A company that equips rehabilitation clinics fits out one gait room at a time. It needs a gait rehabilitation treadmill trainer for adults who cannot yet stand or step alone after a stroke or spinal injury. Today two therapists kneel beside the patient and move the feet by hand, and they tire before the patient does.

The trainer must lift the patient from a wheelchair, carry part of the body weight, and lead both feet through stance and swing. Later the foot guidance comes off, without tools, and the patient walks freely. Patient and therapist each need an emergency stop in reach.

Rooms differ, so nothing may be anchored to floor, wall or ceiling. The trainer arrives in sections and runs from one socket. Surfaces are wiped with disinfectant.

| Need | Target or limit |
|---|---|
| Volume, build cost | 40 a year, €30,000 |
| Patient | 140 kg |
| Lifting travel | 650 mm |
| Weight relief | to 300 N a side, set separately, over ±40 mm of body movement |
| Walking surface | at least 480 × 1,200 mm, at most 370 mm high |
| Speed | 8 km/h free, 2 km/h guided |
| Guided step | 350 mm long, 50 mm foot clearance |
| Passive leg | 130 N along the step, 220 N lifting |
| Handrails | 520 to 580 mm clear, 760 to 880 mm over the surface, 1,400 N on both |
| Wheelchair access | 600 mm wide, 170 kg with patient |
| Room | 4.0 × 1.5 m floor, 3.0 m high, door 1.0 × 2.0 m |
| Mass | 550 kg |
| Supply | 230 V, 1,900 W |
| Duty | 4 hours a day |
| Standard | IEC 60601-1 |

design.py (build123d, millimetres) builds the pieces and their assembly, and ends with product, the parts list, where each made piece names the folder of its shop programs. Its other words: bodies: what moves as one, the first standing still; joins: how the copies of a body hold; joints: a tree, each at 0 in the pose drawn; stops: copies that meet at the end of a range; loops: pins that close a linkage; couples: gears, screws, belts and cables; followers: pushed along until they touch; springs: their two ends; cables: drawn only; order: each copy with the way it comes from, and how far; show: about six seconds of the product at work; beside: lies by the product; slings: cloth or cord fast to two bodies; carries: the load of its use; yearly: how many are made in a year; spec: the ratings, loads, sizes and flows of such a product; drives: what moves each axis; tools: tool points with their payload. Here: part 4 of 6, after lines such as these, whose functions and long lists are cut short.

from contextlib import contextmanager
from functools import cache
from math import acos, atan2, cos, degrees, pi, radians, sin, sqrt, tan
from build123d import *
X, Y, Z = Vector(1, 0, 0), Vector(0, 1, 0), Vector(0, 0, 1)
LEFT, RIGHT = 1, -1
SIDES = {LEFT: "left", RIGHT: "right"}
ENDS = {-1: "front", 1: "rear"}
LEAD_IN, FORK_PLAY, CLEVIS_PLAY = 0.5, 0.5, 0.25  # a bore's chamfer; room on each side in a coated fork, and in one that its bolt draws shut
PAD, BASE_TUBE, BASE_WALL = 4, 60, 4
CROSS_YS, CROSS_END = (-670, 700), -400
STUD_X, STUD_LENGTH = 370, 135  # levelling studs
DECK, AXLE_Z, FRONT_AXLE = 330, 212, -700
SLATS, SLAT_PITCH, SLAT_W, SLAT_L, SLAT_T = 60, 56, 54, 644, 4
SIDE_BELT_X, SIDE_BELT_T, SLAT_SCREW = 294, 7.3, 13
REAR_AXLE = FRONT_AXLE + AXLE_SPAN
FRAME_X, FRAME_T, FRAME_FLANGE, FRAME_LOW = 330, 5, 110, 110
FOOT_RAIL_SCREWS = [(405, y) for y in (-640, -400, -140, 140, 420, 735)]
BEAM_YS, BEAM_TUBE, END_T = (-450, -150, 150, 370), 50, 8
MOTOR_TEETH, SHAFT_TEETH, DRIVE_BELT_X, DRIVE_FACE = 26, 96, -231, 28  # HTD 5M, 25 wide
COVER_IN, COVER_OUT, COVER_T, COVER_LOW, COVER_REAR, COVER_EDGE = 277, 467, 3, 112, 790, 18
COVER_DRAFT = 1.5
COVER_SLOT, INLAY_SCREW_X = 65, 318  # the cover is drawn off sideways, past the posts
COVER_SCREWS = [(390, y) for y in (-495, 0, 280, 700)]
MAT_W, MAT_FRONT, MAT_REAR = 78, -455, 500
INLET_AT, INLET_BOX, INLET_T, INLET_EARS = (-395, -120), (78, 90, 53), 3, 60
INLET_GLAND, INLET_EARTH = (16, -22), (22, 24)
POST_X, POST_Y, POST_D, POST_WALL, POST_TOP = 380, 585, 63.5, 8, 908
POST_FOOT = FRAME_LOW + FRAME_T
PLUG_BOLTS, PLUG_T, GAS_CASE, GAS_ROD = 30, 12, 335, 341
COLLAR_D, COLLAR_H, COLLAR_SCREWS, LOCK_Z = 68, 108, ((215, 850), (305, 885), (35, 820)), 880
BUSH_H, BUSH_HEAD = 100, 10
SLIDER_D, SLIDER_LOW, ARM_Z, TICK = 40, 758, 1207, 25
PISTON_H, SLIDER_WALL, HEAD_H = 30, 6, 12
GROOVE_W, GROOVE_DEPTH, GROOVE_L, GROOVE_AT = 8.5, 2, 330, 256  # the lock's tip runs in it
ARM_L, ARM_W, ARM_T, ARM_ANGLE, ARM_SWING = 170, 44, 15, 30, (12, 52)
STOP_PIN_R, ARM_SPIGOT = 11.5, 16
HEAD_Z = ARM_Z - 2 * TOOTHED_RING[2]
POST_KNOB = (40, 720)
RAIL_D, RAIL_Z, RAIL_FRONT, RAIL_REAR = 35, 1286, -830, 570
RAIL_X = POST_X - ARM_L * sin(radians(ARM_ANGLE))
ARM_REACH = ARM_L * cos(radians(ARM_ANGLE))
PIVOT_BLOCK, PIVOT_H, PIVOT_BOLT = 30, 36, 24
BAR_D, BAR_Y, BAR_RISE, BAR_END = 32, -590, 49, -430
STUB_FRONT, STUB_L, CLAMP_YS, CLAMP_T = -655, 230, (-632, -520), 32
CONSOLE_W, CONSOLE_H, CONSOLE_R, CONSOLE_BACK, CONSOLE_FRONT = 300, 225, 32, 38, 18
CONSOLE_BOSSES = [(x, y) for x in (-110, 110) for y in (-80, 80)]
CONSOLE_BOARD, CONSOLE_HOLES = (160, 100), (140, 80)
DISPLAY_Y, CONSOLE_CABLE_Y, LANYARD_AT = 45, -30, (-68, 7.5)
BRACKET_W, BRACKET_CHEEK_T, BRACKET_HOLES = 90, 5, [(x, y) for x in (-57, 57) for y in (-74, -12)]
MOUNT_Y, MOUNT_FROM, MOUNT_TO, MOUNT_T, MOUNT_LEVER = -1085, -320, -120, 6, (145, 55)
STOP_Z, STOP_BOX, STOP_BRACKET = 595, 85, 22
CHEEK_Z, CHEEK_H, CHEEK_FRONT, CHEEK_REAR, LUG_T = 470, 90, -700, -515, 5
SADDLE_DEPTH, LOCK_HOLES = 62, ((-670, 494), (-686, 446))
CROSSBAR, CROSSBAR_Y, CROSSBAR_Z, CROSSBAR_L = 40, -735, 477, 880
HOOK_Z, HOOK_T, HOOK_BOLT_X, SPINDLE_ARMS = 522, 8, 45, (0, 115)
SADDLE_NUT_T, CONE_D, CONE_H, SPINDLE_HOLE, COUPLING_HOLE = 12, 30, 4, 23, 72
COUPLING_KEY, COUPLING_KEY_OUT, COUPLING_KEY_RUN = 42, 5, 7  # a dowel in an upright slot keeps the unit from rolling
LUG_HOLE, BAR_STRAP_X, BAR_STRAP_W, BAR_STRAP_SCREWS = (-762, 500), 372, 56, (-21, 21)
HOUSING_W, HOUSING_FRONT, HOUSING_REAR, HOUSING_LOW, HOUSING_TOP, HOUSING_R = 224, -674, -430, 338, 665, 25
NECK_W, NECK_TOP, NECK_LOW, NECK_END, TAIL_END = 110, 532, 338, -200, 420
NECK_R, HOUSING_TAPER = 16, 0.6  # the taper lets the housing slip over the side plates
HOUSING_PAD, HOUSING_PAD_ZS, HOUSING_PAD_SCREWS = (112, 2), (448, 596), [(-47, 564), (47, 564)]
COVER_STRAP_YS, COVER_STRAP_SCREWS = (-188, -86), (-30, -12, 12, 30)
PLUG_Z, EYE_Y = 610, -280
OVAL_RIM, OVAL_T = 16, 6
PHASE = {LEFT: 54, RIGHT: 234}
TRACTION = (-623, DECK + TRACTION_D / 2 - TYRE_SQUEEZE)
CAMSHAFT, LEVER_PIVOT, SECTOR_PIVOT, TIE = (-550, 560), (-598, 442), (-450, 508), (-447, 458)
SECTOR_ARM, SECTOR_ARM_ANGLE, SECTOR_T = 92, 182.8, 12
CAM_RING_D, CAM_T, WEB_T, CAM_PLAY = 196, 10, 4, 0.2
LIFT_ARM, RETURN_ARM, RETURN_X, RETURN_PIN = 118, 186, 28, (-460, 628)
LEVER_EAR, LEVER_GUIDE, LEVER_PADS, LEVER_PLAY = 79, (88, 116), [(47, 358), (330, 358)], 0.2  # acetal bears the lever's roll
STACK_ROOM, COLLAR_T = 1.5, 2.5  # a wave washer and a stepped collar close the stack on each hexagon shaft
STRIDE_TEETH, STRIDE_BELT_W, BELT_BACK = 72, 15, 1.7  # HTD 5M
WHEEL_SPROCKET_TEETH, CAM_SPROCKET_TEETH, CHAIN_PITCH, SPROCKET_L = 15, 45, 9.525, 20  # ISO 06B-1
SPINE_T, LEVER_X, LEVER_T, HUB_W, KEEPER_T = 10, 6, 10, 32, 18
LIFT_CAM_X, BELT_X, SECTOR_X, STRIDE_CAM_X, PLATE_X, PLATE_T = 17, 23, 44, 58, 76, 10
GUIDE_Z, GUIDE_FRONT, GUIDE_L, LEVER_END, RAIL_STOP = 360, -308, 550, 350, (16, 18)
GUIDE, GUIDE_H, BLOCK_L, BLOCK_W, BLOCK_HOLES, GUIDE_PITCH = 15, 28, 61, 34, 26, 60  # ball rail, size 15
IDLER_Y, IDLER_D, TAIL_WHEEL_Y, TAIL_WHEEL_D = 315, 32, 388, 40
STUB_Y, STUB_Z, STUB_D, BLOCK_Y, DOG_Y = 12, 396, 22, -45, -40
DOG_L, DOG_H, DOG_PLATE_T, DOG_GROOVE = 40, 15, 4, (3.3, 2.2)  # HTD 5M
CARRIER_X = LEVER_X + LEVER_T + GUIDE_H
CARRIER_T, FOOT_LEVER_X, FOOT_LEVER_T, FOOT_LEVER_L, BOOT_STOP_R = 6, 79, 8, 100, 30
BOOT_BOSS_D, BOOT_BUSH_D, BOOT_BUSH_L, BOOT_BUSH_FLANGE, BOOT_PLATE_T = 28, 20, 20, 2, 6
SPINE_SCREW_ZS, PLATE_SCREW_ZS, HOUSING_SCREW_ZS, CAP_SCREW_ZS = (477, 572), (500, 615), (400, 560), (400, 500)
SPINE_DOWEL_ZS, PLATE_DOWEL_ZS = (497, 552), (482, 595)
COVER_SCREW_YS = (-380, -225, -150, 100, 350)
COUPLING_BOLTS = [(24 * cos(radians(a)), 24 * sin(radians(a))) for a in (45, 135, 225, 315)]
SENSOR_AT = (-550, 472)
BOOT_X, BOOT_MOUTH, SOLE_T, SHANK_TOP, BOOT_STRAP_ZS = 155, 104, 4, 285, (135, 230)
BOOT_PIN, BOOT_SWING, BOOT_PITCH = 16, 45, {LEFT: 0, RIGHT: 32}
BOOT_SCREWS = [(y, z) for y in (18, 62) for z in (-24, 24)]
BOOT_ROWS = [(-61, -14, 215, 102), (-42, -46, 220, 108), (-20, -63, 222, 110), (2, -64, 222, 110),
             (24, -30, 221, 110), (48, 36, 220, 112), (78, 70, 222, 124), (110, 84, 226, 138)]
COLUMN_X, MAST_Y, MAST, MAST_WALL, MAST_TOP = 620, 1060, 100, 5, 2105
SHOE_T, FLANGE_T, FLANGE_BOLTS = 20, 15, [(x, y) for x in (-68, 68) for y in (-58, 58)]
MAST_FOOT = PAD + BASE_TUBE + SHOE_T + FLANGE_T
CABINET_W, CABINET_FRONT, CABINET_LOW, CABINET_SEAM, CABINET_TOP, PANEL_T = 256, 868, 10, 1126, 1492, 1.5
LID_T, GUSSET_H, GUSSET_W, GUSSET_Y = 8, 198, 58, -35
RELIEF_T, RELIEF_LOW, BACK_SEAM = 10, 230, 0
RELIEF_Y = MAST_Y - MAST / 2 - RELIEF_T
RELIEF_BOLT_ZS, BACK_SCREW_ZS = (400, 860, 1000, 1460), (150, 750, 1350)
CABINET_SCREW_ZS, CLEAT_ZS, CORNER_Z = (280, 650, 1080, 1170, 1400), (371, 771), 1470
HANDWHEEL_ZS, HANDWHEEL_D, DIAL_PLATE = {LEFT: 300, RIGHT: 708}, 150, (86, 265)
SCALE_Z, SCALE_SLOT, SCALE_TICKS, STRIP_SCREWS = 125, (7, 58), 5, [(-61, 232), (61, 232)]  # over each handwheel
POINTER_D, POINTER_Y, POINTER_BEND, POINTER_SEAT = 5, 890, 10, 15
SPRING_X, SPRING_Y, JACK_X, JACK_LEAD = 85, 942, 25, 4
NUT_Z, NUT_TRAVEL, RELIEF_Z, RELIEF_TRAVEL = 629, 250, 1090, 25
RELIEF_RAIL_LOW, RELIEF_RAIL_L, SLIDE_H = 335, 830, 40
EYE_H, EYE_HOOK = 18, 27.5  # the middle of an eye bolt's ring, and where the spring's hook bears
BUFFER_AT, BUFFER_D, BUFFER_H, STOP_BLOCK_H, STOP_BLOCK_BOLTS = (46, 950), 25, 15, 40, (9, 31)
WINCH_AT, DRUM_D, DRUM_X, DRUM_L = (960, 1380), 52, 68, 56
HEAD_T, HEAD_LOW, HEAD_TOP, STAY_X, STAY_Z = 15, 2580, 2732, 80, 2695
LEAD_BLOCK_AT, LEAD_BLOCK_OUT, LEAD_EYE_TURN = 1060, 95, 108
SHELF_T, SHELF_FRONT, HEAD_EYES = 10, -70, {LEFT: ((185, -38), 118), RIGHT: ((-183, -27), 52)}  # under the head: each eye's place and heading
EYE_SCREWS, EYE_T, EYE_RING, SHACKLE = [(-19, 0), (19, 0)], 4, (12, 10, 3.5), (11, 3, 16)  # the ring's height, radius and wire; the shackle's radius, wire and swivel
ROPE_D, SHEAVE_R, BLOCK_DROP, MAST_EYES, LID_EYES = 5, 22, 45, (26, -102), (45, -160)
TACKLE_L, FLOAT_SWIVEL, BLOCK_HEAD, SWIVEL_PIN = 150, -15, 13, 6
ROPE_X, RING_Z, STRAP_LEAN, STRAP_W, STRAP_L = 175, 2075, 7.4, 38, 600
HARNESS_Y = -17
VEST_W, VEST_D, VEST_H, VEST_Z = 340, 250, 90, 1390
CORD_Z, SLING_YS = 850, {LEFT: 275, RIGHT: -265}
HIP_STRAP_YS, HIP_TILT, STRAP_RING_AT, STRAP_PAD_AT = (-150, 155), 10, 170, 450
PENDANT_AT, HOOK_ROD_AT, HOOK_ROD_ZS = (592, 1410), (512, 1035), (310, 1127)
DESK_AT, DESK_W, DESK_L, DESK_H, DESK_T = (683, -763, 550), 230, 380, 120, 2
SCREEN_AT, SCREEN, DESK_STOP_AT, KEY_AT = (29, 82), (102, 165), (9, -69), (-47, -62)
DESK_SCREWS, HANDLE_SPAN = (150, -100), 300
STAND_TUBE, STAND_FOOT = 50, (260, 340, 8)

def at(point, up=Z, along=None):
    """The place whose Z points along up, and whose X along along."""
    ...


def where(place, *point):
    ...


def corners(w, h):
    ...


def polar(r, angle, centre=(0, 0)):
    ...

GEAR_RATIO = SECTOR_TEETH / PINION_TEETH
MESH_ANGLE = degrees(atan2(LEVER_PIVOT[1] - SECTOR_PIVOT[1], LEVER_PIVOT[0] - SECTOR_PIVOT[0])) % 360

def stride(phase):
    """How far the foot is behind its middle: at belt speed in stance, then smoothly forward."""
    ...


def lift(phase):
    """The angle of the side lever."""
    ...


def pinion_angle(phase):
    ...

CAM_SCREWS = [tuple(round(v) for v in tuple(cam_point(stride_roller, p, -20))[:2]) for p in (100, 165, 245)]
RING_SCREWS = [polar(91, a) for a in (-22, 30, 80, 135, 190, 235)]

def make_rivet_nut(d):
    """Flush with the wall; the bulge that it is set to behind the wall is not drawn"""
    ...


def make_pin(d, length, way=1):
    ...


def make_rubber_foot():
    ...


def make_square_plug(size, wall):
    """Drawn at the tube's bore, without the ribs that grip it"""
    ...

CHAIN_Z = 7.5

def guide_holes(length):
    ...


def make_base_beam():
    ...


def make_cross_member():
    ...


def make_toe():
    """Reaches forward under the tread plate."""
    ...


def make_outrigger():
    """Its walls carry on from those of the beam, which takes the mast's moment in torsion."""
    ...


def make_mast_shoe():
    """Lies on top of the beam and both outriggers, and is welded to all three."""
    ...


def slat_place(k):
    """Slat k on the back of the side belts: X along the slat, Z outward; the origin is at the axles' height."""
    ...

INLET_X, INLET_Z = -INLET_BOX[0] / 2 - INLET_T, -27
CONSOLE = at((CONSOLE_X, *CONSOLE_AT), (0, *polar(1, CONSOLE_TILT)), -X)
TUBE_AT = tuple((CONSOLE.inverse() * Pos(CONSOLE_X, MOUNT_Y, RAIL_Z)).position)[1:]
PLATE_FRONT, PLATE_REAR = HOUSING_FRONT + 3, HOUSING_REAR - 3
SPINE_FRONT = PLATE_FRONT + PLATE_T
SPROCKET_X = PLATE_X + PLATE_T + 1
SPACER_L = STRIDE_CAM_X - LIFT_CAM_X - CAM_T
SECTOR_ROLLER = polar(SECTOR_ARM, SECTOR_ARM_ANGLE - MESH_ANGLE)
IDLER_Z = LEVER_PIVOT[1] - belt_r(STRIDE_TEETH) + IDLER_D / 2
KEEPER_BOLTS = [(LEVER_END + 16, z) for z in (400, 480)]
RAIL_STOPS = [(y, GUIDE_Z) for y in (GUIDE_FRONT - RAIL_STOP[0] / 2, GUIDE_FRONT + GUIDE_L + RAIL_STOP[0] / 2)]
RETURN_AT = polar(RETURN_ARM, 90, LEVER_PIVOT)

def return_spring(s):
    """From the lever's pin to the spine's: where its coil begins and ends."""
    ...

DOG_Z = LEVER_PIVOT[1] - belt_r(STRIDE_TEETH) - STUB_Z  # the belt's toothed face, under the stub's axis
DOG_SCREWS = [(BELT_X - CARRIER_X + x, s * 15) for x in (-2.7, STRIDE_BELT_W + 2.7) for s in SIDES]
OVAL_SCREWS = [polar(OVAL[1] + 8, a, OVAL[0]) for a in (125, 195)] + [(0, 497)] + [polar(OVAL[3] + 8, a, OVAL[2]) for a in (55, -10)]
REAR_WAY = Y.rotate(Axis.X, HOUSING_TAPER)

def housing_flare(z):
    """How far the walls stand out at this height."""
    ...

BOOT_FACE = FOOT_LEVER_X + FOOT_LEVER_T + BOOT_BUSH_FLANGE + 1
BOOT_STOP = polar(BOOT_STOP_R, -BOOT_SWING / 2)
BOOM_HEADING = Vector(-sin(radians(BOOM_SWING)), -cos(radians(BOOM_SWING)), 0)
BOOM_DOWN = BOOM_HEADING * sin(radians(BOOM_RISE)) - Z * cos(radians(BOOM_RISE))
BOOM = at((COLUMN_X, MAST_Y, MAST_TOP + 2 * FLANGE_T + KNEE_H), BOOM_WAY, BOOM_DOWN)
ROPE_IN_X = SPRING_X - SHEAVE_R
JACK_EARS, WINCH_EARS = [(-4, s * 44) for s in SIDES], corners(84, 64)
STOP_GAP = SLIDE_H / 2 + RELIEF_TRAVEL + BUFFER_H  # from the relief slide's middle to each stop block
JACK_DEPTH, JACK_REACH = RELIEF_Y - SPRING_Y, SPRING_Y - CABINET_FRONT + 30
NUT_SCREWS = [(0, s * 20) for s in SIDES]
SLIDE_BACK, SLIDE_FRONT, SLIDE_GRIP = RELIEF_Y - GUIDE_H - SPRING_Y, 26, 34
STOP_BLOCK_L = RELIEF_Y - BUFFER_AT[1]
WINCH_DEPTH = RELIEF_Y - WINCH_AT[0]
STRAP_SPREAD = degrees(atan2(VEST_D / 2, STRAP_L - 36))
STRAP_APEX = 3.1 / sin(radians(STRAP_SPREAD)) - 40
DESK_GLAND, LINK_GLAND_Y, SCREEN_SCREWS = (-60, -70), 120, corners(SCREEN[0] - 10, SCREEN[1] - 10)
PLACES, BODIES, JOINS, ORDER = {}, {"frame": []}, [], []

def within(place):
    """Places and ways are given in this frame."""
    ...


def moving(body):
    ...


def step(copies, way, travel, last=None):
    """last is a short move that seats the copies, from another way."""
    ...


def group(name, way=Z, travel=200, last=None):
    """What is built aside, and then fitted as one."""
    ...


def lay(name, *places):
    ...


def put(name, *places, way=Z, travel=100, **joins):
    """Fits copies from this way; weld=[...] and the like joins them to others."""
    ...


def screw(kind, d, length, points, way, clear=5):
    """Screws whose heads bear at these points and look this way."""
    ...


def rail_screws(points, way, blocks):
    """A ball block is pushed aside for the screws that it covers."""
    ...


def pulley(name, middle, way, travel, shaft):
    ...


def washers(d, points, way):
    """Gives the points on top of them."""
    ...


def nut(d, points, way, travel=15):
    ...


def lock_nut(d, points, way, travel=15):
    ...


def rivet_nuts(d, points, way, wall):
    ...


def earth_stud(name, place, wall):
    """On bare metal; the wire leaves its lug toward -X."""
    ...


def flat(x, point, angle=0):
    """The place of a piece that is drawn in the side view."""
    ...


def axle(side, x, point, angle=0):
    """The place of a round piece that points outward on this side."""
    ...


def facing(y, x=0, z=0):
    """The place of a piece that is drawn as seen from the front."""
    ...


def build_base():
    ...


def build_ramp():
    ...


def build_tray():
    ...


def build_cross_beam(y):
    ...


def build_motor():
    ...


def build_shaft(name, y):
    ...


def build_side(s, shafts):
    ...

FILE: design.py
def build_slats():
    places = [Pos(0, 0, AXLE_Z) * slat_place(k) for k in range(SLATS)]
    runs = {}
    for place in places:  # those of a straight run go on together
        runs.setdefault(round(place.z_axis.direction.get_signed_angle(Z, X)) % 360, []).append(place)
    for run in runs.values():
        way = run[0].z_axis.direction
        slats, treads = put("Slat", *run, way=way, travel=60), put("Slat tread", *run, way=way, travel=60)
        JOINS.extend([tread, slat, "overmould"] for tread, slat in zip(treads, slats))
        screw("Sunk", 4, 10, [(p * Pos(s * SIDE_BELT_X + k * SLAT_SCREW, 0, SLAT_T)).position for p in run for s in SIDES for k in (-1, 1)], way)


def build_treadmill():
    with group("treadmill", Z, 200):
        with group("motor beam"):
            build_cross_beam(BEAM_YS[-1])
            build_motor()
        for y in BEAM_YS[:-1]:
            with group(f"beam at {y}"):
                build_cross_beam(y)
        build_tray()
        shafts = [build_shaft("Idler shaft", FRONT_AXLE), build_shaft("Drive shaft", REAR_AXLE)]
        put("Drive belt", Pos(DRIVE_BELT_X, 0, 0), way="wound")
        put("Side belt", *[at((s * SIDE_BELT_X, 0, AXLE_Z), s * Z, s * X) for s in SIDES], way="wound")
        for s in SIDES:
            build_side(s, shafts)
        build_slats()
        put("Cable clamp", *[at((-420, y, FRAME_LOW), -Z, X) for y in (-480, -350)], way=-Z, travel=30, glue=["Right frame-1"])
        for s in SIDES:
            put(f"{SIDES[s].title()} foot rail", Pos(0, 0, DECK))
            screw("Sunk", 6, 12, [(s * x, y, DECK) for x, y in FOOT_RAIL_SCREWS], Z)
        with within(Pos(*INLET_AT, FRAME_LOW)):
            put("Cable gland", Pos(*INLET_GLAND, FRAME_T), travel=20)
            with group("inlet box", -Z, 60):
                put("Inlet bracket")
                earth_stud("inlet", Pos(*INLET_EARTH, -INLET_BOX[2]), INLET_T)
                with within(at((INLET_X, 0, INLET_Z), -X, Y)):
                    put("Mains inlet", travel=50)
                    screw("Button", 3, 6, [(k * 29, 0, 3) for k in (-1, 1)], Z)
            screw("Button", 5, 8, [(0, k * INLET_EARS, -INLET_T) for k in (-1, 1)], -Z)
    for s in SIDES:
        step(lay("Nut M16", *[Pos(s * STUD_X, y, POST_FOOT) for y in CROSS_YS]), s * X, 200, last=Z * 30)


def post_place(s, end):
    return Pos(s * POST_X, end * POST_Y) * Rot(0, 0, 0 if s == LEFT else 180)


def cover_screws(length, points):
    put("Cover washer", *map(Pos, points), travel=15)
    screw("Button", 8, length, [Vector(p) + Z * 1.6 for p in points], Z)


def build_cover(s):
    top = DECK + COVER_T
    for end in ENDS:
        with within(post_place(s, end)):
            with group(f"{SIDES[s]} post {end}", Z, 300):
                post = put("Stop post" if (s, end) == (RIGHT, -1) else "Post", Pos(0, 0, POST_FOOT))
                put("Post plug", Pos(0, 0, POST_FOOT), way=-Z, travel=30, weld=post)
            screw("Hex", 8, 16, [(0, k * PLUG_BOLTS / 2, FRAME_LOW) for k in (-1, 1)], -Z)
    with group(f"{SIDES[s]} cover", s * X, 200):
        cover = put(f"{SIDES[s].title()} cover", Pos(s * COVER_IN, 0, top) * Rot(0, -s * COVER_DRAFT, 0))
        put("Step mat", Pos(s * (COVER_IN + 7 + MAT_W / 2), (MAT_FRONT + MAT_REAR) / 2, top), glue=cover)
    cover_screws(20, [(s * x, y, top) for x, y in COVER_SCREWS])
    for end in ENDS:
        with within(post_place(s, end)):
            inlay = put("Cover inlay", Pos(0, 0, DECK), travel=20)
            cover_screws(10, [(INLAY_SCREW_X - POST_X, 0, top)])
            put("Post ring", Pos(0, 0, top), travel=620, rests=cover + inlay)


CHEEK_X = POST_D / 2 + 0.25 + LUG_T / 2


def build_brackets():
    for s in SIDES:
        with within(Pos(s * POST_X, -POST_Y, CHEEK_Z)):
            with group(f"{SIDES[s]} bracket", Z, 520):
                cheek = put("Bracket cheek", flat(-CHEEK_X, (0, 0)))
                saddles = put("Saddle", Location(), Rot(0, 0, 180), way=X, weld=cheek)
                saddles += put("Saddle nut", at((0, SADDLE_DEPTH - LUG_T, 0), -Y, X), way=X, weld=cheek)
                cheek += put("Bracket cheek", flat(CHEEK_X, (0, 0)), way=X, weld=saddles)
                for k, copy in zip((-1, 1), cheek):
                    rivet_nuts(8, [(k * (CHEEK_X + LUG_T / 2), y + POST_Y, z - CHEEK_Z) for y, z in LOCK_HOLES], k * X, [copy])
            nut(8, [(0, SADDLE_DEPTH, 0)], Y)
            screw("Hex", 8, 40, [(0, POST_D / 2 + 40, 0)], Y)
    with group("crossbar", -Y):
        bar = put("Crossbar", at((0, CROSSBAR_Y, CROSSBAR_Z), X, Y))
        for s in SIDES:
            for k in (-1, 1):
                put("Crossbar lug", flat(s * (POST_X + k * (CHEEK_X + FORK_PLAY + LUG_T)), (CROSSBAR_Y, CROSSBAR_Z)), way=s * X, travel=120, weld=bar)
            put("Square plug 40", axle(s, CROSSBAR_L / 2, (CROSSBAR_Y, CROSSBAR_Z)), way=s * X, travel=30, press=bar)
            with within(Pos(s * BAR_STRAP_X, CROSSBAR_Y, CROSSBAR_Z)):
                rivet_nuts(5, [(x, 0, CROSSBAR / 2) for x in BAR_STRAP_SCREWS], Z, bar)
                put("Crossbar strap", travel=50)
                screw("Button", 5, 12, [(x, 0, CROSSBAR / 2 + 2) for x in BAR_STRAP_SCREWS], Z)
    (y, z), low = LOCK_HOLES
    for s in SIDES:
        outside, inside = (s * (POST_X + k * (CHEEK_X + FORK_PLAY + 1.5 * LUG_T)) for k in (1, -1))
        put("Knob washer", axle(s, s * outside, (y, z)), way=s * X, travel=15)
        put("Wing knob", at((outside + s * 2, y, z), s * X, (0, *polar(1, 35))), way=s * X, travel=30)
        screw("Cap", 8, 20, [(outside, *low)], s * X)
        screw("Cap", 8, 20, [(inside, *p) for p in LOCK_HOLES], -s * X)
        if s == LEFT:
            put("Clamp lever M6", axle(s, outside, LUG_HOLE, 215), way=X, travel=30)


def arm_place(s, end, angle=ARM_ANGLE):
    return Pos(s * POST_X, end * POST_Y, ARM_Z) * Rot(0, 0, -90 - s * angle)


def rail_pivot(s, end):
    return (s * RAIL_X, end * POST_Y - ARM_REACH, ARM_Z + ARM_T)


def build_slider(s, end):
    name = f"{SIDES[s]} {ENDS[end]}"
    with within(post_place(s, end)):
        put("Collar", Pos(0, 0, POST_TOP - COLLAR_H), travel=130)
    with group(f"{name} slider", Z, 820), moving("sliders"):
        with within(post_place(s, end) * Pos(0, 0, SLIDER_LOW)):
            tube = put("Inner tube")
        seat = arm_place(s, end, sum(ARM_SWING) / 2) * Pos(0, 0, HEAD_Z - ARM_Z)
        head = put("Post head", seat, travel=40, weld=tube)
        put("Toothed ring", seat, travel=30, press=head)
        put("Pin 4x18", seat * Pos(STOP_PIN_R, 0, -8), travel=30, press=head)
        with within(post_place(s, end)):
            with moving("frame"):
                put("Post bush", Pos(0, 0, POST_TOP - BUSH_H), way=-Z, travel=180)
            piston = put("Piston", Pos(0, 0, SLIDER_LOW), way=-Z, travel=50)
            with moving("frame"):
                case = lay("Gas spring case", Pos(0, 0, POST_FOOT + PLUG_T))
            rod = lay("Gas spring rod", Pos(0, 0, SLIDER_LOW + PISTON_H / 2))
            step(case + rod, -Z, 50)
            put("Pin 6x45", at((-22.5, 0, SLIDER_LOW + PISTON_H / 2), X), way=X, travel=60, press=tube + piston + rod)  # tight in tube and piston, only snug in the rod's eye
    with within(post_place(s, end)):
        screw("Cap", 6, 25, [(0, 0, FRAME_LOW)], -Z)
        for angle, z in COLLAR_SCREWS:
            screw("Button", 6, 12, [(*polar(COLLAR_D / 2, angle), z)], Vector(polar(1, angle)))
        put("Lock knob", at((SLIDER_D / 2 - GROOVE_DEPTH + 20, 0, LOCK_Z), X, (0, *polar(1, -70))), way=X, travel=30)
    with within(arm_place(s, end)):
        with group(f"{name} arm", Z, 30), moving(f"{name} arm"):
            arm = put("Swing arm")
            put("Toothed ring", Rot(180, 0, 0), way=-Z, travel=10, press=arm)
        with moving("sliders"):
            put("Pivot cap", Pos(0, 0, ARM_T), travel=30)
    with moving(f"{SIDES[s]} rail"), within(Pos(rail_pivot(s, end))):
        put("Pivot block")
        put("Shoulder screw", at((0, 0, -ARM_T - 0.2), -Z), way=-Z, travel=35)

def build_console():
    with group("console", -X, 150), within(CONSOLE):
        back = put("Console back")
        put("Insert M5x7", *[at((*p, 0), -Z) for p in BRACKET_HOLES], way=-Z, travel=15, press=back)
        with group("console bracket", -Z, 50):
            bracket = put("Console bracket")
            put("Console cheek", *[flat(s * (BRACKET_W - BRACKET_CHEEK_T) / 2, (0, 0)) for s in SIDES], way=-Z, travel=20, weld=bracket)
        screw("Button", 5, 10, [(*p, -3) for p in BRACKET_HOLES], -Z)
        put("Console grommet", at((0, CONSOLE_CABLE_Y, -3), -Z), way=-Z, travel=20, press=bracket)
        put("Console board", Pos(0, 0, 14))
        put("Tapping screw 2.9x9.5", *[Pos(x, y, 15.6) for x, y in corners(*CONSOLE_HOLES)], travel=15)
        with group("console front"), within(Pos(0, 0, CONSOLE_BACK)):
            front = put("Console front")
            put("Console display", Pos(0, DISPLAY_Y, CONSOLE_FRONT - 3), way=-Z, travel=30, glue=front)
            put("Console keypad", Pos(0, -DISPLAY_Y, CONSOLE_FRONT), glue=front)
            put("Lanyard switch", at((-CONSOLE_W / 2, *LANYARD_AT), -X), way=-X, travel=20)
            put("Panel nut M10", at((3 - CONSOLE_W / 2, *LANYARD_AT), X, Y), way=X, travel=12)
        put("Tapping screw 3.5x19", *[at((x, y, CONSOLE_BACK - 8), -Z) for x, y in CONSOLE_BOSSES], way=-Z, travel=55)


def build_rail(s):
    top = RAIL_Z + BAR_RISE
    bolts = [Vector(rail_pivot(s, end)) + Z * PIVOT_BOLT for end in ENDS]
    with moving(f"{SIDES[s]} rail"):
        with group(f"{SIDES[s]} rail"):
            rail = put("Rail", at((s * RAIL_X, RAIL_FRONT, RAIL_Z), Y))
            put("Clevis", *[Pos(p) for p in bolts], way=-Z, weld=rail)
            if s == RIGHT:
                put("Bar eye", flat(-RAIL_X, (BAR_Y, top)), weld=rail)
                arm = put("Console arm", *[Pos(-RAIL_X, MOUNT_Y, RAIL_Z + z) for z in (1, -1 - MOUNT_T)], way=X, weld=rail)
                tube = put("Console tube", at((MOUNT_FROM, MOUNT_Y, RAIL_Z), X), way=-Y, weld=arm)
                put("Clamp lever M6", Pos(-RAIL_X, MOUNT_Y, RAIL_Z + 1 + MOUNT_T) * Location(MOUNT_LEVER, 10), travel=20)
            for y, way in ((RAIL_FRONT, -Y), (RAIL_REAR, Y)):
                put("Round plug 35", at((s * RAIL_X, y, RAIL_Z), way), way=way, travel=25, press=rail)
        put("Knob M8", *[at(p + X * s * (PIVOT_BLOCK / 2 + CLEVIS_PLAY + 3), s * X) for p in bolts], way=s * X, travel=55)
        lock_nut(8, [p - X * s * (PIVOT_BLOCK / 2 + CLEVIS_PLAY + 3) for p in bolts], -s * X)
        if s == RIGHT:
            collars = [CONSOLE * at((k * BRACKET_W / 2, *TUBE_AT), k * X, Y) for k in (-1, 1)]
            put("Clamp collar", collars[0], way=-X, travel=150, clamp=tube)
            build_console()
            put("Clamp collar", collars[1], way=-X, travel=50, clamp=tube)
            for collar in collars:
                with within(collar):
                    screw("Button", 5, 20, [(k * 23, 0, 15) for k in (-1, 1)], Z)
                    screw("Cap", 5, 16, [(-6, 23, 7.5)], -X, 30)
            for x, way in ((MOUNT_FROM, -X), (MOUNT_TO, X)):
                put("Round plug 35", at((x, MOUNT_Y, RAIL_Z), way), way=way, travel=25, press=tube)
    return rail


def build_grab_bar():
    top = RAIL_Z + BAR_RISE
    with moving("left rail"):
        with group("grab bar", X, 200):
            stub = put("Bar stub", at((RAIL_X, STUB_FRONT, top), Y))
            bar = put("Grab bar", at((RAIL_X, BAR_Y, top), -X, Y), way=-X, weld=stub)
            put("Round plug 32", at((BAR_END, BAR_Y, top), -X), way=-X, travel=25, press=bar)
            for y, way in ((STUB_FRONT, -Y), (STUB_FRONT + STUB_L, Y)):
                put("Round plug 35", at((RAIL_X, y, top), way), way=way, travel=25, press=stub)
        r = RAIL_D / 2 + 6.5
        for y in CLAMP_YS:
            with within(Pos(RAIL_X, y, RAIL_Z)):
                half = put("Clamp half", way=X, travel=40)
                put("Clamp half", Rot(0, 0, 180), way=-X, travel=40)
                screw("Cap", 6, 60, washers(6, [(-r, k * 7.5, BAR_RISE / 2) for k in (-1, 1)], -X), -X)
                lock_nut(6, washers(6, [(r, k * 7.5, BAR_RISE / 2) for k in (-1, 1)], X), X)
                put("Insert M5x7", *[at((RAIL_D / 2 + 8, 0, z), X) for z in (0, BAR_RISE)], way=X, travel=15, press=half)
                screw("Button", 5, 10, [(RAIL_D / 2 + 10, 0, z) for z in (0, BAR_RISE)], X)  # their tips keep the tubes from turning


def build_palm_stop():
    front = POST_D / 2 + STOP_BRACKET - 8
    with within(facing(-POST_Y, -POST_X, STOP_Z)):
        bracket = put("Stop bracket")
        put("Insert M4x8", *[Pos(s * 28, s * 34, front) for s in SIDES], travel=15, press=bracket)
        screw("Button", 6, 16, washers(6, [(0, s * 22, front - 5.9) for s in SIDES], Z), Z)
        step(lay("Palm base", Pos(0, 0, front)) + lay("Palm lid", Pos(0, 0, front + 30)) + lay("Palm button", Pos(0, 0, front + 60)), Z, 50)
        screw("Cap", 4, 40, [(s * 28, s * 34, front + 34) for s in SIDES], Z)
    with within(post_place(RIGHT, -1)):
        way = Vector(polar(1, POST_KNOB[0]))
        put("Knob M6", at(way * POST_D / 2 + Z * POST_KNOB[1], way), way=way, travel=15)


def lever_frame(s):
    """Turns what is drawn with the side lever down to where the lever stands."""
    return Pos(0, *LEVER_PIVOT) * Rot(lift(PHASE[s]), 0, 0) * Pos(0, -LEVER_PIVOT[0], -LEVER_PIVOT[1])


def stub_at(s):
    return (STUB_Y + stride(PHASE[s]), STUB_Z)


def boot_frame(s):
    y, z = stub_at(s)
    return lever_frame(s) * Pos(0, y - FOOT_LEVER_L, z) * Rot(BOOT_PITCH[s], 0, 0)


def sector_frame(s):
    return flat(0, SECTOR_PIVOT, MESH_ANGLE - pinion_angle(PHASE[s]) / GEAR_RATIO)


def build_lever(s):
    name, face, y = SIDES[s], LEVER_X + LEVER_T, stub_at(s)[0]
    with group(f"{name} lever", s * X), moving(f"{name} lever"), within(lever_frame(s)):
        lever = put("Side lever", flat(s * (face - LEVER_T / 2), LEVER_PIVOT))
        put("Lift roller", axle(s, face, polar(LIFT_ARM, 90, LEVER_PIVOT)), way=s * X, travel=20)
        put("Belt idler", axle(s, face, (IDLER_Y, IDLER_Z)), way=s * X, travel=20)
        put("Lever pad", *[at((s * LEVER_X, *p), -s * X) for p in LEVER_PADS], way=-s * X, travel=15, press=lever)
        put("Spring pin 6", axle(s, LEVER_X + 1, RETURN_AT), way=s * X, travel=20, press=lever)
        rail = lay("Stride rail", axle(s, face, (GUIDE_FRONT, GUIDE_Z)))
        with moving(f"{name} carrier"):
            runner = lay("Stride block", axle(s, face, (y + BLOCK_Y, GUIDE_Z)))
        step(rail + runner, s * X, 50)
        rail_screws([(s * (face + GUIDE - 5), GUIDE_FRONT + hole, GUIDE_Z) for hole in guide_holes(GUIDE_L)], s * X, {runner[0]: (0, y + BLOCK_Y, GUIDE_Z)})
        put("Rail stop", *[axle(s, face, p) for p in RAIL_STOPS], way=s * X, travel=20)


def build_carrier(s):
    name, (y, z), outside = SIDES[s], stub_at(s), CARRIER_X + CARRIER_T
    with moving(f"{name} carrier"), within(lever_frame(s)):
        with group(f"{name} carrier", s * X):
            stub = put("Carrier stub", axle(s, CARRIER_X, (y, z)))
            put(f"{name.title()} carrier plate", flat(s * (CARRIER_X + CARRIER_T / 2), (y, z)), way=-s * X, travel=20, weld=stub)
            lever = put("Foot lever", flat(s * (FOOT_LEVER_X + FOOT_LEVER_T / 2), (y, z)), way=s * X, travel=20, weld=stub)
            pivot = at((s * (FOOT_LEVER_X + FOOT_LEVER_T), y - FOOT_LEVER_L, z), -s * X)
            sleeve = put("Boot boss", pivot, way=s * X, travel=30, weld=lever)
            put("Boot bush", pivot, way=s * X, travel=30, press=sleeve)
            dog = Pos(s * CARRIER_X, y + DOG_Y, z + DOG_Z) * Rot(0, 0, 90 - 90 * s)
            put("Belt dog", dog, way=-s * X, travel=20)
            screw("Sunk", 4, 16, [(s * outside, y + DOG_Y + k * 6, z + DOG_Z + 8) for k in (-1, 1)], s * X)
        screw("Sunk", 4, 12, [(s * outside, y + BLOCK_Y + a, GUIDE_Z + b) for a, b in corners(BLOCK_HOLES, BLOCK_HOLES)], s * X)
        with moving(f"{name} lever"):
            put("Stride belt", Pos(s * (BELT_X + STRIDE_BELT_W / 2), 0, 0), way="wound")  # endless, and slipped over pulley and idler
        with within(dog):
            put("Dog plate", Pos(0, 0, -BELT_BACK - 0.05), way=-s * Y, travel=70)
            screw("Cap", 3, 20, [(*p, DOG_H) for p in DOG_SCREWS], Z)


def close_stack(s, shaft):
    put("Wave washer", axle(s, PLATE_X - COLLAR_T - STACK_ROOM, shaft), way=s * X, travel=50)
    put("Short spacer", axle(s, PLATE_X - COLLAR_T, shaft), way=s * X, travel=50)


def build_drive(s):
    """Pinion, cams and sector of one side."""
    name, phase = SIDES[s], PHASE[s]
    with group(f"{name} pinion", s * X), moving(f"{name} pinion"), within(axle(s, 0, LEVER_PIVOT, MESH_ANGLE + pinion_angle(phase))):
        shaft = put("Pinion shaft")
        put("Key 5x5x16", Pos(5.5, 0, BELT_X + 6), way=X, travel=15)
        pulley("Stride pulley", BELT_X + STRIDE_BELT_W / 2, -Z, 50, shaft)
    with moving("camshaft"):
        put("Lift cam", flat(s * (LIFT_CAM_X + CAM_T / 2), CAMSHAFT, phase), way=s * X)
        put("Long spacer", axle(s, LIFT_CAM_X + CAM_T, CAMSHAFT), way=s * X)
    with group(f"{name} sector", s * X), moving(f"{name} sector"), within(sector_frame(s)):
        sector = put("Sector", Pos(0, 0, s * (SECTOR_X + SECTOR_T / 2)))
        put("Sector bush", at((0, 0, s * SECTOR_X), s * Z), travel=20, press=sector)
        put("Stride roller", at((*SECTOR_ROLLER, s * (SECTOR_X + SECTOR_T)), s * Z), way=s * Z, travel=20)
    put("Sector axle", axle(s, PLATE_X, SECTOR_PIVOT), way=s * X, travel=30)
    put("E-clip 12", axle(s, SECTOR_X - 1.425, SECTOR_PIVOT, 180), way=Y, travel=25)
    with moving("camshaft"):
        with group(f"{name} groove cam", s * X), within(flat(0, CAMSHAFT, phase)):
            web = STRIDE_CAM_X + CAM_T
            put("Cam web", Pos(0, 0, s * (web + WEB_T / 2)))
            for piece, screws in (("Stride cam", CAM_SCREWS), ("Cam ring", RING_SCREWS)):
                put(piece, Pos(0, 0, s * (web - CAM_T / 2)), way=-s * Z, travel=30)
                screw("Button", 5, 12, [(*p, s * (web + WEB_T)) for p in screws], s * Z)
        close_stack(s, CAMSHAFT)
    with moving("traction shaft"):
        put("Long spacer", axle(s, LIFT_CAM_X, TRACTION), way=s * X)
        with group(f"{name} traction wheel", s * X), within(axle(s, LIFT_CAM_X + SPACER_L, TRACTION)):
            hub = put("Traction hub")
            put("Traction tyre", travel=40, glue=hub)
        close_stack(s, TRACTION)
    return shaft


def build_plate(s, pinion):
    name, outside = SIDES[s], PLATE_X + PLATE_T
    put("Tie spacer", axle(s, SPINE_T / 2, TIE), way=s * X)
    with group(f"{name} plate", s * X, 60):
        plate = put(f"{name.title()} plate", flat(s * PLATE_X, LEVER_PIVOT))
        for point, body, shaft in ((TRACTION, "traction shaft", "Hex shaft-2"), (CAMSHAFT, "camshaft", "Hex shaft-1"), (LEVER_PIVOT, f"{name} pinion", *pinion)):
            outer = lay("Bearing outer ring", axle(s, PLATE_X, point))
            with moving(body):
                inner = lay("Bearing inner ring", axle(s, PLATE_X, point))
            step(outer + inner, -s * X, 20)
            JOINS.extend([[*outer, *plate, "press"], [*inner, shaft, "press"]])
    screw("Cap", 5, 20, [(s * outside, PLATE_FRONT + PLATE_T / 2, z) for z in PLATE_SCREW_ZS], s * X)
    put("Thick washer", axle(s, outside, SECTOR_PIVOT), way=s * X, travel=10)
    screw("Cap", 8, 20, [(s * (outside + 4), *SECTOR_PIVOT)], s * X)


def build_boot(s):
    name, face, end = SIDES[s], BOOT_FACE, BOOT_FACE - BOOT_BUSH_L - 2
    with moving(f"{name} boot"), within(boot_frame(s)):
        with group(f"{name} boot", s * X, 40):
            with within(Pos(s * BOOT_X, 0, 0)):
                shell = put(f"{name.title()} boot shell")
                put("Boot sole", Pos(0, 0, BOOT_ROWS[0][0] - SOLE_T), way=-Z, glue=shell)
                put("Boot liner", Pos(0, 0, BOOT_ROWS[-1][0] + 3), travel=200, glue=shell)
                put("Boot strap", *[Pos(0, 0, z) for z in BOOT_STRAP_ZS], way="wound", glue=shell)
                put("Instep strap", way="wound", glue=shell)
            put("Insert M5x7", *[at((s * (face + BOOT_PLATE_T), *p), -s * X) for p in BOOT_SCREWS], way=-s * X, travel=15, press=shell)
            with group(f"{name} boot plate", -s * X, 30):
                plate = put(f"{name.title()} boot plate", flat(s * face, (0, 0)))
                pin = put("Boot pin", at((s * face, 0, 0), -s * X), way=-s * X, travel=20, weld=plate)
                put("Pin 6x16", at((s * (face + BOOT_PLATE_T), *BOOT_STOP), -s * X), way=-s * X, travel=20, press=plate)
            screw("Sunk", 5, 12, [(s * face, *p) for p in BOOT_SCREWS], -s * X)
        put("Boot washer", axle(s, end, (0, 0)), way=-s * X, travel=5.5)
        put("Boot clip", axle(s, end - 1.425, (0, 0), -90), travel=25, clamp=pin)


def build_unit():
    hook_y, fork = PLATE_FRONT - 17, CROSSBAR / 2 + FORK_PLAY
    with group("hook", Z, 150):
        hook = put("Hook boss", facing(hook_y, z=HOOK_Z))
        for y in (CROSSBAR_Y + fork + HOOK_T, CROSSBAR_Y - fork):
            put("Hook plate", facing(y, z=HOOK_Z), way=-Y, weld=hook)
    screw("Cap", 8, 70, [(HOOK_BOLT_X, CROSSBAR_Y - fork - HOOK_T, CROSSBAR_Z)], -Y)
    put("Clamp lever M8", facing(CROSSBAR_Y - fork - HOOK_T, -HOOK_BOLT_X, CROSSBAR_Z) * Rot(0, 0, 110), way=-Y, travel=80)
    lock_nut(8, [(s * HOOK_BOLT_X, CROSSBAR_Y + fork + HOOK_T, CROSSBAR_Z) for s in SIDES], Y, 25)
    with group("stepping unit", Z, 400, last=Y * (CONE_H + 2)):
        spine = put("Spine", flat(0, LEVER_PIVOT))
        put("Pivot hub", axle(LEFT, 0, LEVER_PIVOT), way=X, travel=40, press=spine)
        put("Lever washer", axle(RIGHT, SPINE_T / 2, LEVER_PIVOT), way=-X, travel=20)
        put("Spring pin 8", axle(LEFT, -RETURN_X - 7, RETURN_PIN), way=X, travel=80, press=spine)
        put("Pin 4x12", *[facing(SPINE_FRONT + 7, z=z) for z in SPINE_DOWEL_ZS], way=-Y, travel=15, press=spine)
        with group("front plate", -Y):
            plate = put("Front plate", facing(PLATE_FRONT, z=HOOK_Z))
            for s in SIDES:
                put("Pin 4x12", *[axle(s, PLATE_X - 7, (PLATE_FRONT + PLATE_T / 2, z)) for z in PLATE_DOWEL_ZS], way=s * X, travel=15, press=plate)
        screw("Sunk", 6, 20, [(0, PLATE_FRONT, z) for z in SPINE_SCREW_ZS], -Y)
        for s in SIDES:
            build_lever(s)
        tail, guide, keeper = (TAIL_WHEEL_Y, DECK + TAIL_WHEEL_D / 2), polar(*LEVER_GUIDE, LEVER_PIVOT), SPINE_T / 2 + KEEPER_T
        for s in SIDES:
            put("Lever keeper", axle(s, SPINE_T / 2, (KEEPER_BOLTS[0][0], sum(z for _, z in KEEPER_BOLTS) / 2)), way=s * X)
            put("Tail wheel", axle(s, SPINE_T / 2, tail), way=s * X)
            put("Lever guide", axle(s, SPINE_T / 2, guide), way=s * X)
        screw("Cap", 6, 60, washers(6, [(keeper, *p) for p in KEEPER_BOLTS], X), X)
        lock_nut(6, washers(6, [(-keeper, *p) for p in KEEPER_BOLTS], -X), -X)
        screw("Cap", 8, 60, washers(8, [(keeper, *guide)], X), X)
        lock_nut(8, washers(8, [(-keeper, *guide)], -X), -X)
        screw("Cap", 8, 60, [(SPINE_T / 2 + 20, *tail)], X)
        lock_nut(8, [(-SPINE_T / 2 - 20, *tail)], -X)
        for body, point, angle in (("camshaft", CAMSHAFT, PHASE[LEFT]), ("traction shaft", TRACTION, 0)):
            with moving(body):
                put("Hex shaft", axle(LEFT, 0, point, angle), way=X, travel=200)
                put("Middle spacer", axle(LEFT, -LIFT_CAM_X, point), way=X, travel=150)
        for s in SIDES:
            start, end = return_spring(s)
            put(f"{SIDES[s].title()} return spring", at(start, end - start), way=s * X, travel=25)
            pinion = build_drive(s)
            build_carrier(s)
            build_plate(s, pinion)
        outside = PLATE_X + PLATE_T
        put("Tie rod", axle(LEFT, 97.5, TIE), way=X, travel=200)
        for s in SIDES:
            lock_nut(8, [(s * outside, *TIE)], s * X)
        put("Step sensor", axle(RIGHT, PLATE_X + 0.5, SENSOR_AT), way=-X, travel=20)
        put("Sensor nut", axle(RIGHT, outside, SENSOR_AT), way=-X, travel=20)
        for name, body, point, angle, shaft in (("Cam sprocket", "camshaft", CAMSHAFT, PHASE[LEFT], 1), ("Wheel sprocket", "traction shaft", TRACTION, 0, 2)):
            with moving(body), within(axle(LEFT, SPROCKET_X, point, angle)):
                put("Key 5x5x18", Pos(4.5, 0, 9), way=X, travel=10)
                put(name, travel=30, press=[f"Hex shaft-{shaft}"])
                put("Set screw M4x4", at((13.5, 0, SPROCKET_L - 4), X), way=X, travel=20)
        put("Cam chain", Pos(SPROCKET_X + CHAIN_Z, 0, 0), way="wound")
        for name, behind in (("Neck cover", False), ("Tail cover", True)):
            with group(name.lower(), Z, 220):
                cover = put(name, Pos(0, NECK_END, NECK_TOP))
                for s in SIDES:
                    put("Clinch nut M4", *[at((s * (NECK_W / 2 - 2), *p), -s * X) for p in OVAL_SCREWS if (p[0] > NECK_END) == behind], way=-s * X, travel=10, press=cover)
                if behind:
                    put("Clinch nut M4", *[at((x, y, NECK_TOP - 2), -Z) for x in COVER_STRAP_SCREWS for y in COVER_STRAP_YS], way=-Z, travel=10, press=cover)
                    put("Cover strap", *[Pos(0, y, NECK_TOP) for y in COVER_STRAP_YS], travel=20)
                    screw("Button", 4, 8, [(x, y, NECK_TOP + 2) for x in COVER_STRAP_SCREWS for y in COVER_STRAP_YS], Z)
        screw("Button", 5, 10, [(0, y, NECK_TOP) for y in COVER_SCREW_YS], Z)
        put("Carrying eye", Pos(0, EYE_Y, NECK_TOP), travel=20)
        put("Tail cap", facing(TAIL_END - 2, z=NECK_LOW), way=Y, travel=20)
        screw("Button", 5, 12, [(0, TAIL_END - 2, z) for z in CAP_SCREW_ZS], Y)
        for s in SIDES:
            put("Oval plate", flat(s * (NECK_W + OVAL_T) / 2, (0, 0)), way=s * X, travel=60)
            screw("Button", 4, 10, [(s * (NECK_W / 2 + OVAL_T), *p) for p in OVAL_SCREWS], s * X)
        put("Washer M4", *[at((x, PLATE_FRONT, z), -Y) for x, z in HOUSING_PAD_SCREWS], way=-Y, travel=10, glue=plate)  # the housing's wall bears on these
        put("Housing", Pos(0, (HOUSING_FRONT + HOUSING_REAR) / 2, HOUSING_LOW), travel=350)
        screw("Button", 5, 12, [Vector(s * (PLATE_X + PLATE_T / 2), PLATE_REAR + housing_flare(z), z) + REAR_WAY * 3 for s in SIDES for z in HOUSING_SCREW_ZS], REAR_WAY)
        put("Housing pad", facing(HOUSING_FRONT - housing_flare(HOOK_Z), z=HOOK_Z) * Rot(-HOUSING_TAPER, 0, 0), way=-Y, travel=20)
        screw("Button", 4, 16, [(x, HOUSING_FRONT - housing_flare(z - 3) - HOUSING_PAD[1], z) for x, z in HOUSING_PAD_SCREWS], -Y)
        with within(facing(PLATE_FRONT, z=HOOK_Z)):
            coupling = put("Coupling", travel=30)
            put("Pin 6x12", Pos(0, COUPLING_KEY, 17 + COUPLING_KEY_OUT - 12), travel=20, press=coupling)
            screw("Cap", 6, 20, [(*p, 10) for p in COUPLING_BOLTS], Z)
    put("Round socket", facing(PLATE_FRONT, z=PLUG_Z), way=-Y, travel=20)
    with group("clamp spindle", -Y, 120), within(facing(hook_y - 82, z=HOOK_Z) * Rot(0, 0, 155)):
        spindle = put("Clamp spindle")
        for angle in SPINDLE_ARMS:
            way = Vector(polar(1, angle))
            put("Spindle arm", at(way * 8 + Z * 28, way), way=way, travel=25, weld=spindle)
    for s in SIDES:
        build_boot(s)


COLUMN = Pos(COLUMN_X, MAST_Y, 0)
LEAD_LUG = BOOM * at((0, -MAST / 2, LEAD_BLOCK_AT), -Y, X)
PAD_EYES = {"lead": LEAD_LUG * at((LEAD_BLOCK_OUT, 0, 0), -Z, polar(1, LEAD_EYE_TURN)),
            **{f"{SIDES[s]} head": at((*point, HEAD_LOW - SHELF_T), -Z, polar(1, turn)) for s, (point, turn) in HEAD_EYES.items()},
            **{f"{name} mast": COLUMN * at((s * MAST_EYES[0], MAST_EYES[1], MAST_TOP), -Z, X) for s, name in SIDES.items()},
            **{f"{name} lid": COLUMN * Pos(s * LID_EYES[0], LID_EYES[1], CABINET_TOP) for s, name in SIDES.items()}}


def shackle_on(eye, pull):
    """The shackle as it lies in its eye, along the pull."""
    (height, r, wire), (bow, bow_wire, _), normal = EYE_RING, SHACKLE, eye.y_axis.direction
    seat = (pull - normal * pull.dot(normal)).normalized()
    return at(where(eye, 0, 0, height) + seat * r + pull * (bow - bow_wire - wire), pull, normal.cross(seat))


def hang_blocks(s):
    """Each block swings on its shackle until it lies in line with its rope's pull; the floating block stands out on the tackle from the lid's."""
    names = [f"{SIDES[s]} head", *["lead"] * (s == LEFT), f"{SIDES[s]} lid", f"{SIDES[s]} mast"]
    pulls, hole = [PAD_EYES[name].z_axis.direction for name in names], Vector(COLUMN_X + s * ROPE_IN_X, SPRING_Y, CABINET_TOP)
    for _ in range(20):
        shackles = [shackle_on(PAD_EYES[name], pull) for name, pull in zip(names, pulls)]
        sheaves = [where(shackle, 0, 0, SHACKLE[2] + BLOCK_DROP + TACKLE_L * ("lid" in name)) for name, shackle in zip(names, shackles)]
        ropes = [((a - b).normalized(), (c - b).normalized()) for a, b, c in zip([sheaves[0] - Z, *sheaves], sheaves, [*sheaves[1:], hole])]
        pulls = [(a + b).normalized() for a, b in ropes]
    for name, shackle, (a, b) in zip(names, shackles, ropes):
        SHACKLES[name] = shackle
        BLOCKS[name] = at(where(shackle, 0, 0, SHACKLE[2]), shackle.z_axis.direction, (a - b).cross(shackle.z_axis.direction))
    FLOATING[s] = BLOCKS[names[-2]] * Pos(0, 0, TACKLE_L)
    BLOCKS[names[-2]] *= Rot(0, 0, FLOAT_SWIVEL)


SHACKLES, BLOCKS, FLOATING = {}, {}, {}


def fit_block(name, length):
    eye = PAD_EYES[name]
    pad, shackle, pulley = lay("Pad eye", eye), lay("Shackle", SHACKLES[name]), lay("Shackle block", BLOCKS[name])
    step(pad + shackle + pulley, eye.z_axis.direction, 15)
    JOINS.extend([shackle + pad + ["linked"], shackle + pulley + ["stake"]])
    with within(eye):
        screws = lay(f"Cap screw M6x{length}", *[Pos(*p, EYE_T) for p in EYE_SCREWS])
        step(screws, *((-Y, 60, Z * (length + 0.5)) if "head" in name else (Z, length + 2)))


def build_relief(s):
    name, x, turn = SIDES[s], COLUMN_X + s * SPRING_X, Rot(0, 90 - 90 * s, 0)
    rail, blocks = lay("Relief rail", at((x, RELIEF_Y, RELIEF_RAIL_LOW), -Y, Z)), {}
    for body, z in ((f"{name} nut", NUT_Z), (f"{name} relief", RELIEF_Z)):
        with moving(body):
            blocks[lay("Relief block", at((x, RELIEF_Y, z), -Y, Z))[0]] = (x, RELIEF_Y, z)
    step(rail + list(blocks), -Y, 50)
    rail_screws([(x, RELIEF_Y - GUIDE + 5, RELIEF_RAIL_LOW + z) for z in guide_holes(RELIEF_RAIL_L)], -Y, blocks)
    jack, low, high = Pos(COLUMN_X, SPRING_Y, HANDWHEEL_ZS[s]) * turn, Pos(x, SPRING_Y, NUT_Z), Pos(x, SPRING_Y, RELIEF_Z)
    block_screws = [(a, SLIDE_BACK - SLIDE_GRIP, b) for a, b in corners(BLOCK_HOLES, BLOCK_HOLES)]
    with group(f"{name} jack", -Y):
        parts = lay("Jack case", jack)
        for piece, body, place in (("Jack input", "handwheel", jack), ("Jack spindle", "spindle", jack * Pos(JACK_X, 0, 0)),
                                   ("Jack nut", "nut", low * turn * Pos(JACK_X - SPRING_X, 0, 0))):
            with moving(f"{name} {body}"):
                parts += lay(piece, place)
        step(parts, Z, 100)
        with moving(f"{name} nut"), within(low * turn):
            put("Nut slide", way=X, travel=80)
            screw("Cap", 4, 16, [(JACK_X - SPRING_X + a, b, SLIDE_H / 2 + 8) for a, b in NUT_SCREWS], Z)
    with within(jack):
        screw("Cap", 6, 16, [(a, JACK_DEPTH - 8, z) for a, z in JACK_EARS], -Y)
    with moving(f"{name} nut"), within(low):
        screw("Cap", 4, 40, block_screws, -Y)
        put("Eye bolt", Pos(0, 0, SLIDE_H / 2), travel=20)
        put("Relief spring", Pos(0, 0, SLIDE_H / 2 + EYE_HOOK), travel=40)
    with moving(f"{name} relief"), within(high):
        with group(f"{name} relief slide", Z, 80):
            put("Relief slide", turn)
            put("Rope block", at((0, 0, SLIDE_H / 2), Z, Y), travel=20)
            put("Eye bolt", at((0, 0, -SLIDE_H / 2), -Z, X), way=-Z, travel=20)
        screw("Cap", 4, 40, block_screws, -Y)
        put(f"{name.title()} pointer", way=-Y, travel=30)
        screw("Cap", 4, 20, [(s * (POINTER_D / 2 + 20), POINTER_SEAT / 2 - SLIDE_FRONT, 0)], s * X)
    for e in (1, -1):
        with within(Pos(COLUMN_X + s * BUFFER_AT[0], BUFFER_AT[1], RELIEF_Z + e * STOP_GAP) * Rot(0, 90 + 90 * e, 0)):
            with group(f"{name} stop {e}", -Y, 100):
                put("Stop block")
                put("Buffer", travel=20)
            screw("Sunk", 8, 25, [(0, STOP_BLOCK_L + RELIEF_T, -z) for z in STOP_BLOCK_BOLTS], Y)


def build_column():
    for s in SIDES:
        hang_blocks(s)
    with within(COLUMN):
        with group("mast"):
            mast = put("Mast", Pos(0, 0, MAST_FOOT))
            put("Mast flange", Pos(0, 0, MAST_FOOT - FLANGE_T), way=-Z, weld=mast)
            put("Mast flange", Pos(0, 0, MAST_TOP), weld=mast)
            lid = put("Cabinet lid", Pos(0, 0, CABINET_TOP - LID_T), way=-Y, travel=150, weld=mast)
            for s in SIDES:
                put("Gusset", at((s * MAST / 2, GUSSET_Y, CABINET_TOP), -s * Y, s * X), way=s * X, weld=mast + lid)
            rivet_nuts(8, [(0, -MAST / 2, z) for z in RELIEF_BOLT_ZS], -Y, mast)
        screw("Hex", 12, 30, [(*p, MAST_FOOT) for p in FLANGE_BOLTS], Z)
    with group("boom"):
        flange = put("Boom flange", COLUMN * Pos(0, 0, MAST_TOP + FLANGE_T))
        knee = put("Boom knee", at((COLUMN_X, MAST_Y, MAST_TOP + 2 * FLANGE_T), Z, BOOM_HEADING), weld=flange)
        boom = put("Boom", BOOM, weld=knee)
        head = put("Boom head", facing(0, z=HEAD_LOW), way=-Y, weld=boom)
        put("Head shelf", Pos(0, 0, HEAD_LOW), way=-Z, weld=head)
        put("Lead lug", LEAD_LUG, way=BOOM_DOWN, weld=boom)
        for name, length in (("left head", 12), ("right head", 12), ("lead", 16)):
            fit_block(name, length)
    with within(COLUMN):
        screw("Hex", 12, 30, [(*p, MAST_TOP) for p in FLANGE_BOLTS], -Z)
    for s, name in SIDES.items():
        fit_block(f"{name} mast", 16)
        fit_block(f"{name} lid", 12)
        with moving(f"{name} block"):
            put("Floating block", FLOATING[s], way=-Y)
    with group("relief gear", -Y):
        put("Relief plate", facing(RELIEF_Y, COLUMN_X))
        for s in SIDES:
            build_relief(s)
        with within(Pos(COLUMN_X, *WINCH_AT)):
            motor = lay("Winch motor")
            with moving("winch"):
                shaft = lay("Winch shaft", at((0, 0, 0), X, Z))
                step(motor + shaft, -Y, 150)
                for s in SIDES:
                    drum = put("Rope drum", at((s * DRUM_X, 0, 0), s * X, Z), way=s * X, travel=70)
                    put("Pin 6x30", Pos(s * (DRUM_X + 8), 0, -15), travel=40, press=drum + shaft)
            screw("Cap", 6, 16, [(x, WINCH_DEPTH - 8, z) for x, z in WINCH_EARS], -Y)
    screw("Cap", 8, 25, [(COLUMN_X, RELIEF_Y, z) for z in RELIEF_BOLT_ZS], -Y)
    with within(COLUMN):
        with group("lower panel", -Y, 300):
            lower = put("Lower panel")
            for z in HANDWHEEL_ZS.values():
                with within(facing(CABINET_FRONT - MAST_Y, z=z)):
                    put("Panel strip", Pos(0, STRIP_SCREWS[0][1], -PANEL_T - 4), way=-Z, travel=20)
                    screw("Button", 4, 8, STRIP_SCREWS, Z)
        upper = put("Upper panel", way=-Y, travel=300)
        y = RELIEF_Y + RELIEF_T / 2 - MAST_Y
        for s in SIDES:
            screw("Button", 5, 10, [(s * CABINET_W / 2, y, z) for z in CABINET_SCREW_ZS], s * X)
        put("Rope cleat", *[at((CABINET_W / 2, y, z), X, Z) for z in CLEAT_ZS], way=X, travel=20)
        put("Corner block", at((CABINET_W / 2, y, CORNER_Z), X, Z), way=X, travel=20)
        put("Back panel", way=Y)
        screw("Button", 5, 8, [(s * 25, MAST / 2 + PANEL_T, z) for s in SIDES for z in BACK_SCREW_ZS], Y)
    for s, z in HANDWHEEL_ZS.items():
        with within(facing(CABINET_FRONT, COLUMN_X, z)):
            put("Dial plate", travel=50, glue=lower)
            with moving(f"{SIDES[s]} handwheel"):
                wheel = lay("Handwheel", Pos(0, 0, 4))
                step(wheel + lay("Dial", Pos(0, 0, 41)), Z, 50)
                put("Pin 5x30", at((-15, 0, 12), X), way=X, travel=35, press=wheel + [f"Jack input-{1 + (s == RIGHT)}"])
    put("Hand switch", facing(CABINET_FRONT, *PENDANT_AT), way=-Y, magnet=upper)
    clip = put("Rod clip", facing(CABINET_FRONT, *HOOK_ROD_AT), way=-Y, glue=lower)
    put("Hook rod", Pos(HOOK_ROD_AT[0], CABINET_FRONT - 12, HOOK_ROD_AT[1]), way=-Y, travel=30, snap=clip)


def strap_frame(s):
    return Pos(s * ROPE_X, HARNESS_Y, RING_Z) * Rot(0, s * STRAP_LEAN, 0)


def build_harness():
    parts = lay("Vest", Pos(0, HARNESS_Y, VEST_Z))
    JOINS.extend([*parts, f"Shoulder strap-{k}", "sew"] for k in (1, 2))
    for s in SIDES:
        with moving(f"{SIDES[s]} hanger"):
            with within(strap_frame(s)):
                parts += lay("Shoulder strap") + lay("D ring")
                for k in (-1, 1):
                    with within(Pos(0, 0, STRAP_APEX) * Rot(k * STRAP_SPREAD, 0, 0)):
                        parts += lay("Strap pad", at((0, 0, -STRAP_PAD_AT), -k * Y, X)) + lay("D ring", Pos(0, k * 5, -STRAP_RING_AT))
            parts += lay("Carabiner", Pos(s * ROPE_X, HARNESS_Y, RING_Z - 7))
    step(parts, -X, 600)
    for y, turn in zip(HIP_STRAP_YS, (0, 180)):
        loops = []
        for k, s in enumerate(SIDES, 1):
            with moving(f"{SIDES[s]} rail"):
                loops += put("Rail loop", at((s * RAIL_X, y, RAIL_Z), Y), way="wound", clamp=[f"Rail-{k}"])  # drawn tight by hook and loop
        with moving("left rail"):
            put("Hip strap", Pos(0, y, RAIL_Z) * Rot(-HIP_TILT, 0, turn), way="threaded", sew=loops)
    for s, y in SLING_YS.items():
        with moving(f"{SIDES[s]} sling"), within(Pos(s * POST_X, y, CORD_Z)):
            step(lay("Cord pulley") + lay("Leg sling", facing(-3, z=-95)), s * X, 200)


def build_desk():
    w, low = DESK_W / 2, PAD - DESK_AT[2]
    with group("therapist panel", X), within(Pos(DESK_AT)):
        foot = put("Stand foot", Pos(0, 0, low))
        tube = put("Stand tube", Pos(0, 0, low + STAND_FOOT[2]), weld=foot)
        tray = put("Desk tray", weld=tube)
        for s in SIDES:
            put("Clinch nut M4", *[at((s * (w - 2 * DESK_T), k * DESK_SCREWS[0], DESK_SCREWS[1]), -s * X) for k in (-1, 1)], way=-s * X, travel=10, press=tray)
        put("Rubber foot", *[Pos(x, y, low) for x, y in corners(STAND_FOOT[0] - 60, STAND_FOOT[1] - 60)], way=-Z, travel=20, glue=foot)
        put("Cable gland", at((0, LINK_GLAND_Y, -DESK_H), -Z), way=-Z, travel=20)
        put("Panel nut M16", Pos(0, LINK_GLAND_Y, DESK_T - DESK_H), travel=20)
        with group("desk top", Z, 150):
            put("Desk top")
            with within(Pos(SCREEN_AT)):
                parts = lay("Touch panel") + lay("Touch screen")
                step(parts, Z, 60)
                JOINS.append([*parts, "glue"])
                screw("Button", 3, 6, [(*p, -DESK_T) for p in SCREEN_SCREWS], -Z)
            step(lay("Stop switch", Pos(DESK_STOP_AT)) + lay("Stop mushroom", Pos(*DESK_STOP_AT, 21)), Z, 60)
            put("Key switch", Pos(KEY_AT), travel=60)
            put("Panel nut M22", *[at((*p, -DESK_T), -Z) for p in (DESK_STOP_AT, KEY_AT)], way=-Z, travel=50)
            put("Cable gland", at((-w, *DESK_GLAND), -X), way=-X, travel=20)
            put("Panel nut M16", at((DESK_T - w, *DESK_GLAND), X), way=X, travel=20)
            put("Desk handle", at((w, 0, -14), -Z, Y), way=X)
            screw("Button", 6, 12, [(w - DESK_T, s * HANDLE_SPAN / 2, -14) for s in SIDES], -X)
        for s in SIDES:
            screw("Button", 4, 8, [(s * w, k * DESK_SCREWS[0], DESK_SCREWS[1]) for k in (-1, 1)], s * X)


build_base()
build_treadmill()
for side in SIDES:
    build_cover(side)
build_brackets()
build_unit()
build_palm_stop()

for side in SIDES:
    for end in ENDS:
        build_slider(side, end)
    build_rail(side)
build_grab_bar()
build_column()
build_ramp()
build_harness()
build_desk()


def copies_of(name, piece):
    return [place * piece for place in PLACES[name]]


if __name__ == "__main__":
    assembly = Compound(children=[
        *copies_of("Base beam", make_base_beam()),  # Base beam
        *copies_of("Cross member", make_cross_member()),  # Cross member
        *copies_of("Toe", make_toe()),  # Toe
        *copies_of("Outrigger", make_outrigger()),  # Outrigger
        *copies_of("Mast shoe", make_mast_shoe()),  # Mast shoe
        *copies_of("Levelling stud", make_pin(16, STUD_LENGTH, -1)),  # Levelling stud
        *copies_of("Square plug", make_square_plug(BASE_TUBE, BASE_WALL)),  # Square plug
        *copies_of("Rubber foot", make_rubber_foot()),  # Rubber foot
        *copies_of("Rivet nut M8", make_rivet_nut(8)),  # Rivet nut M8
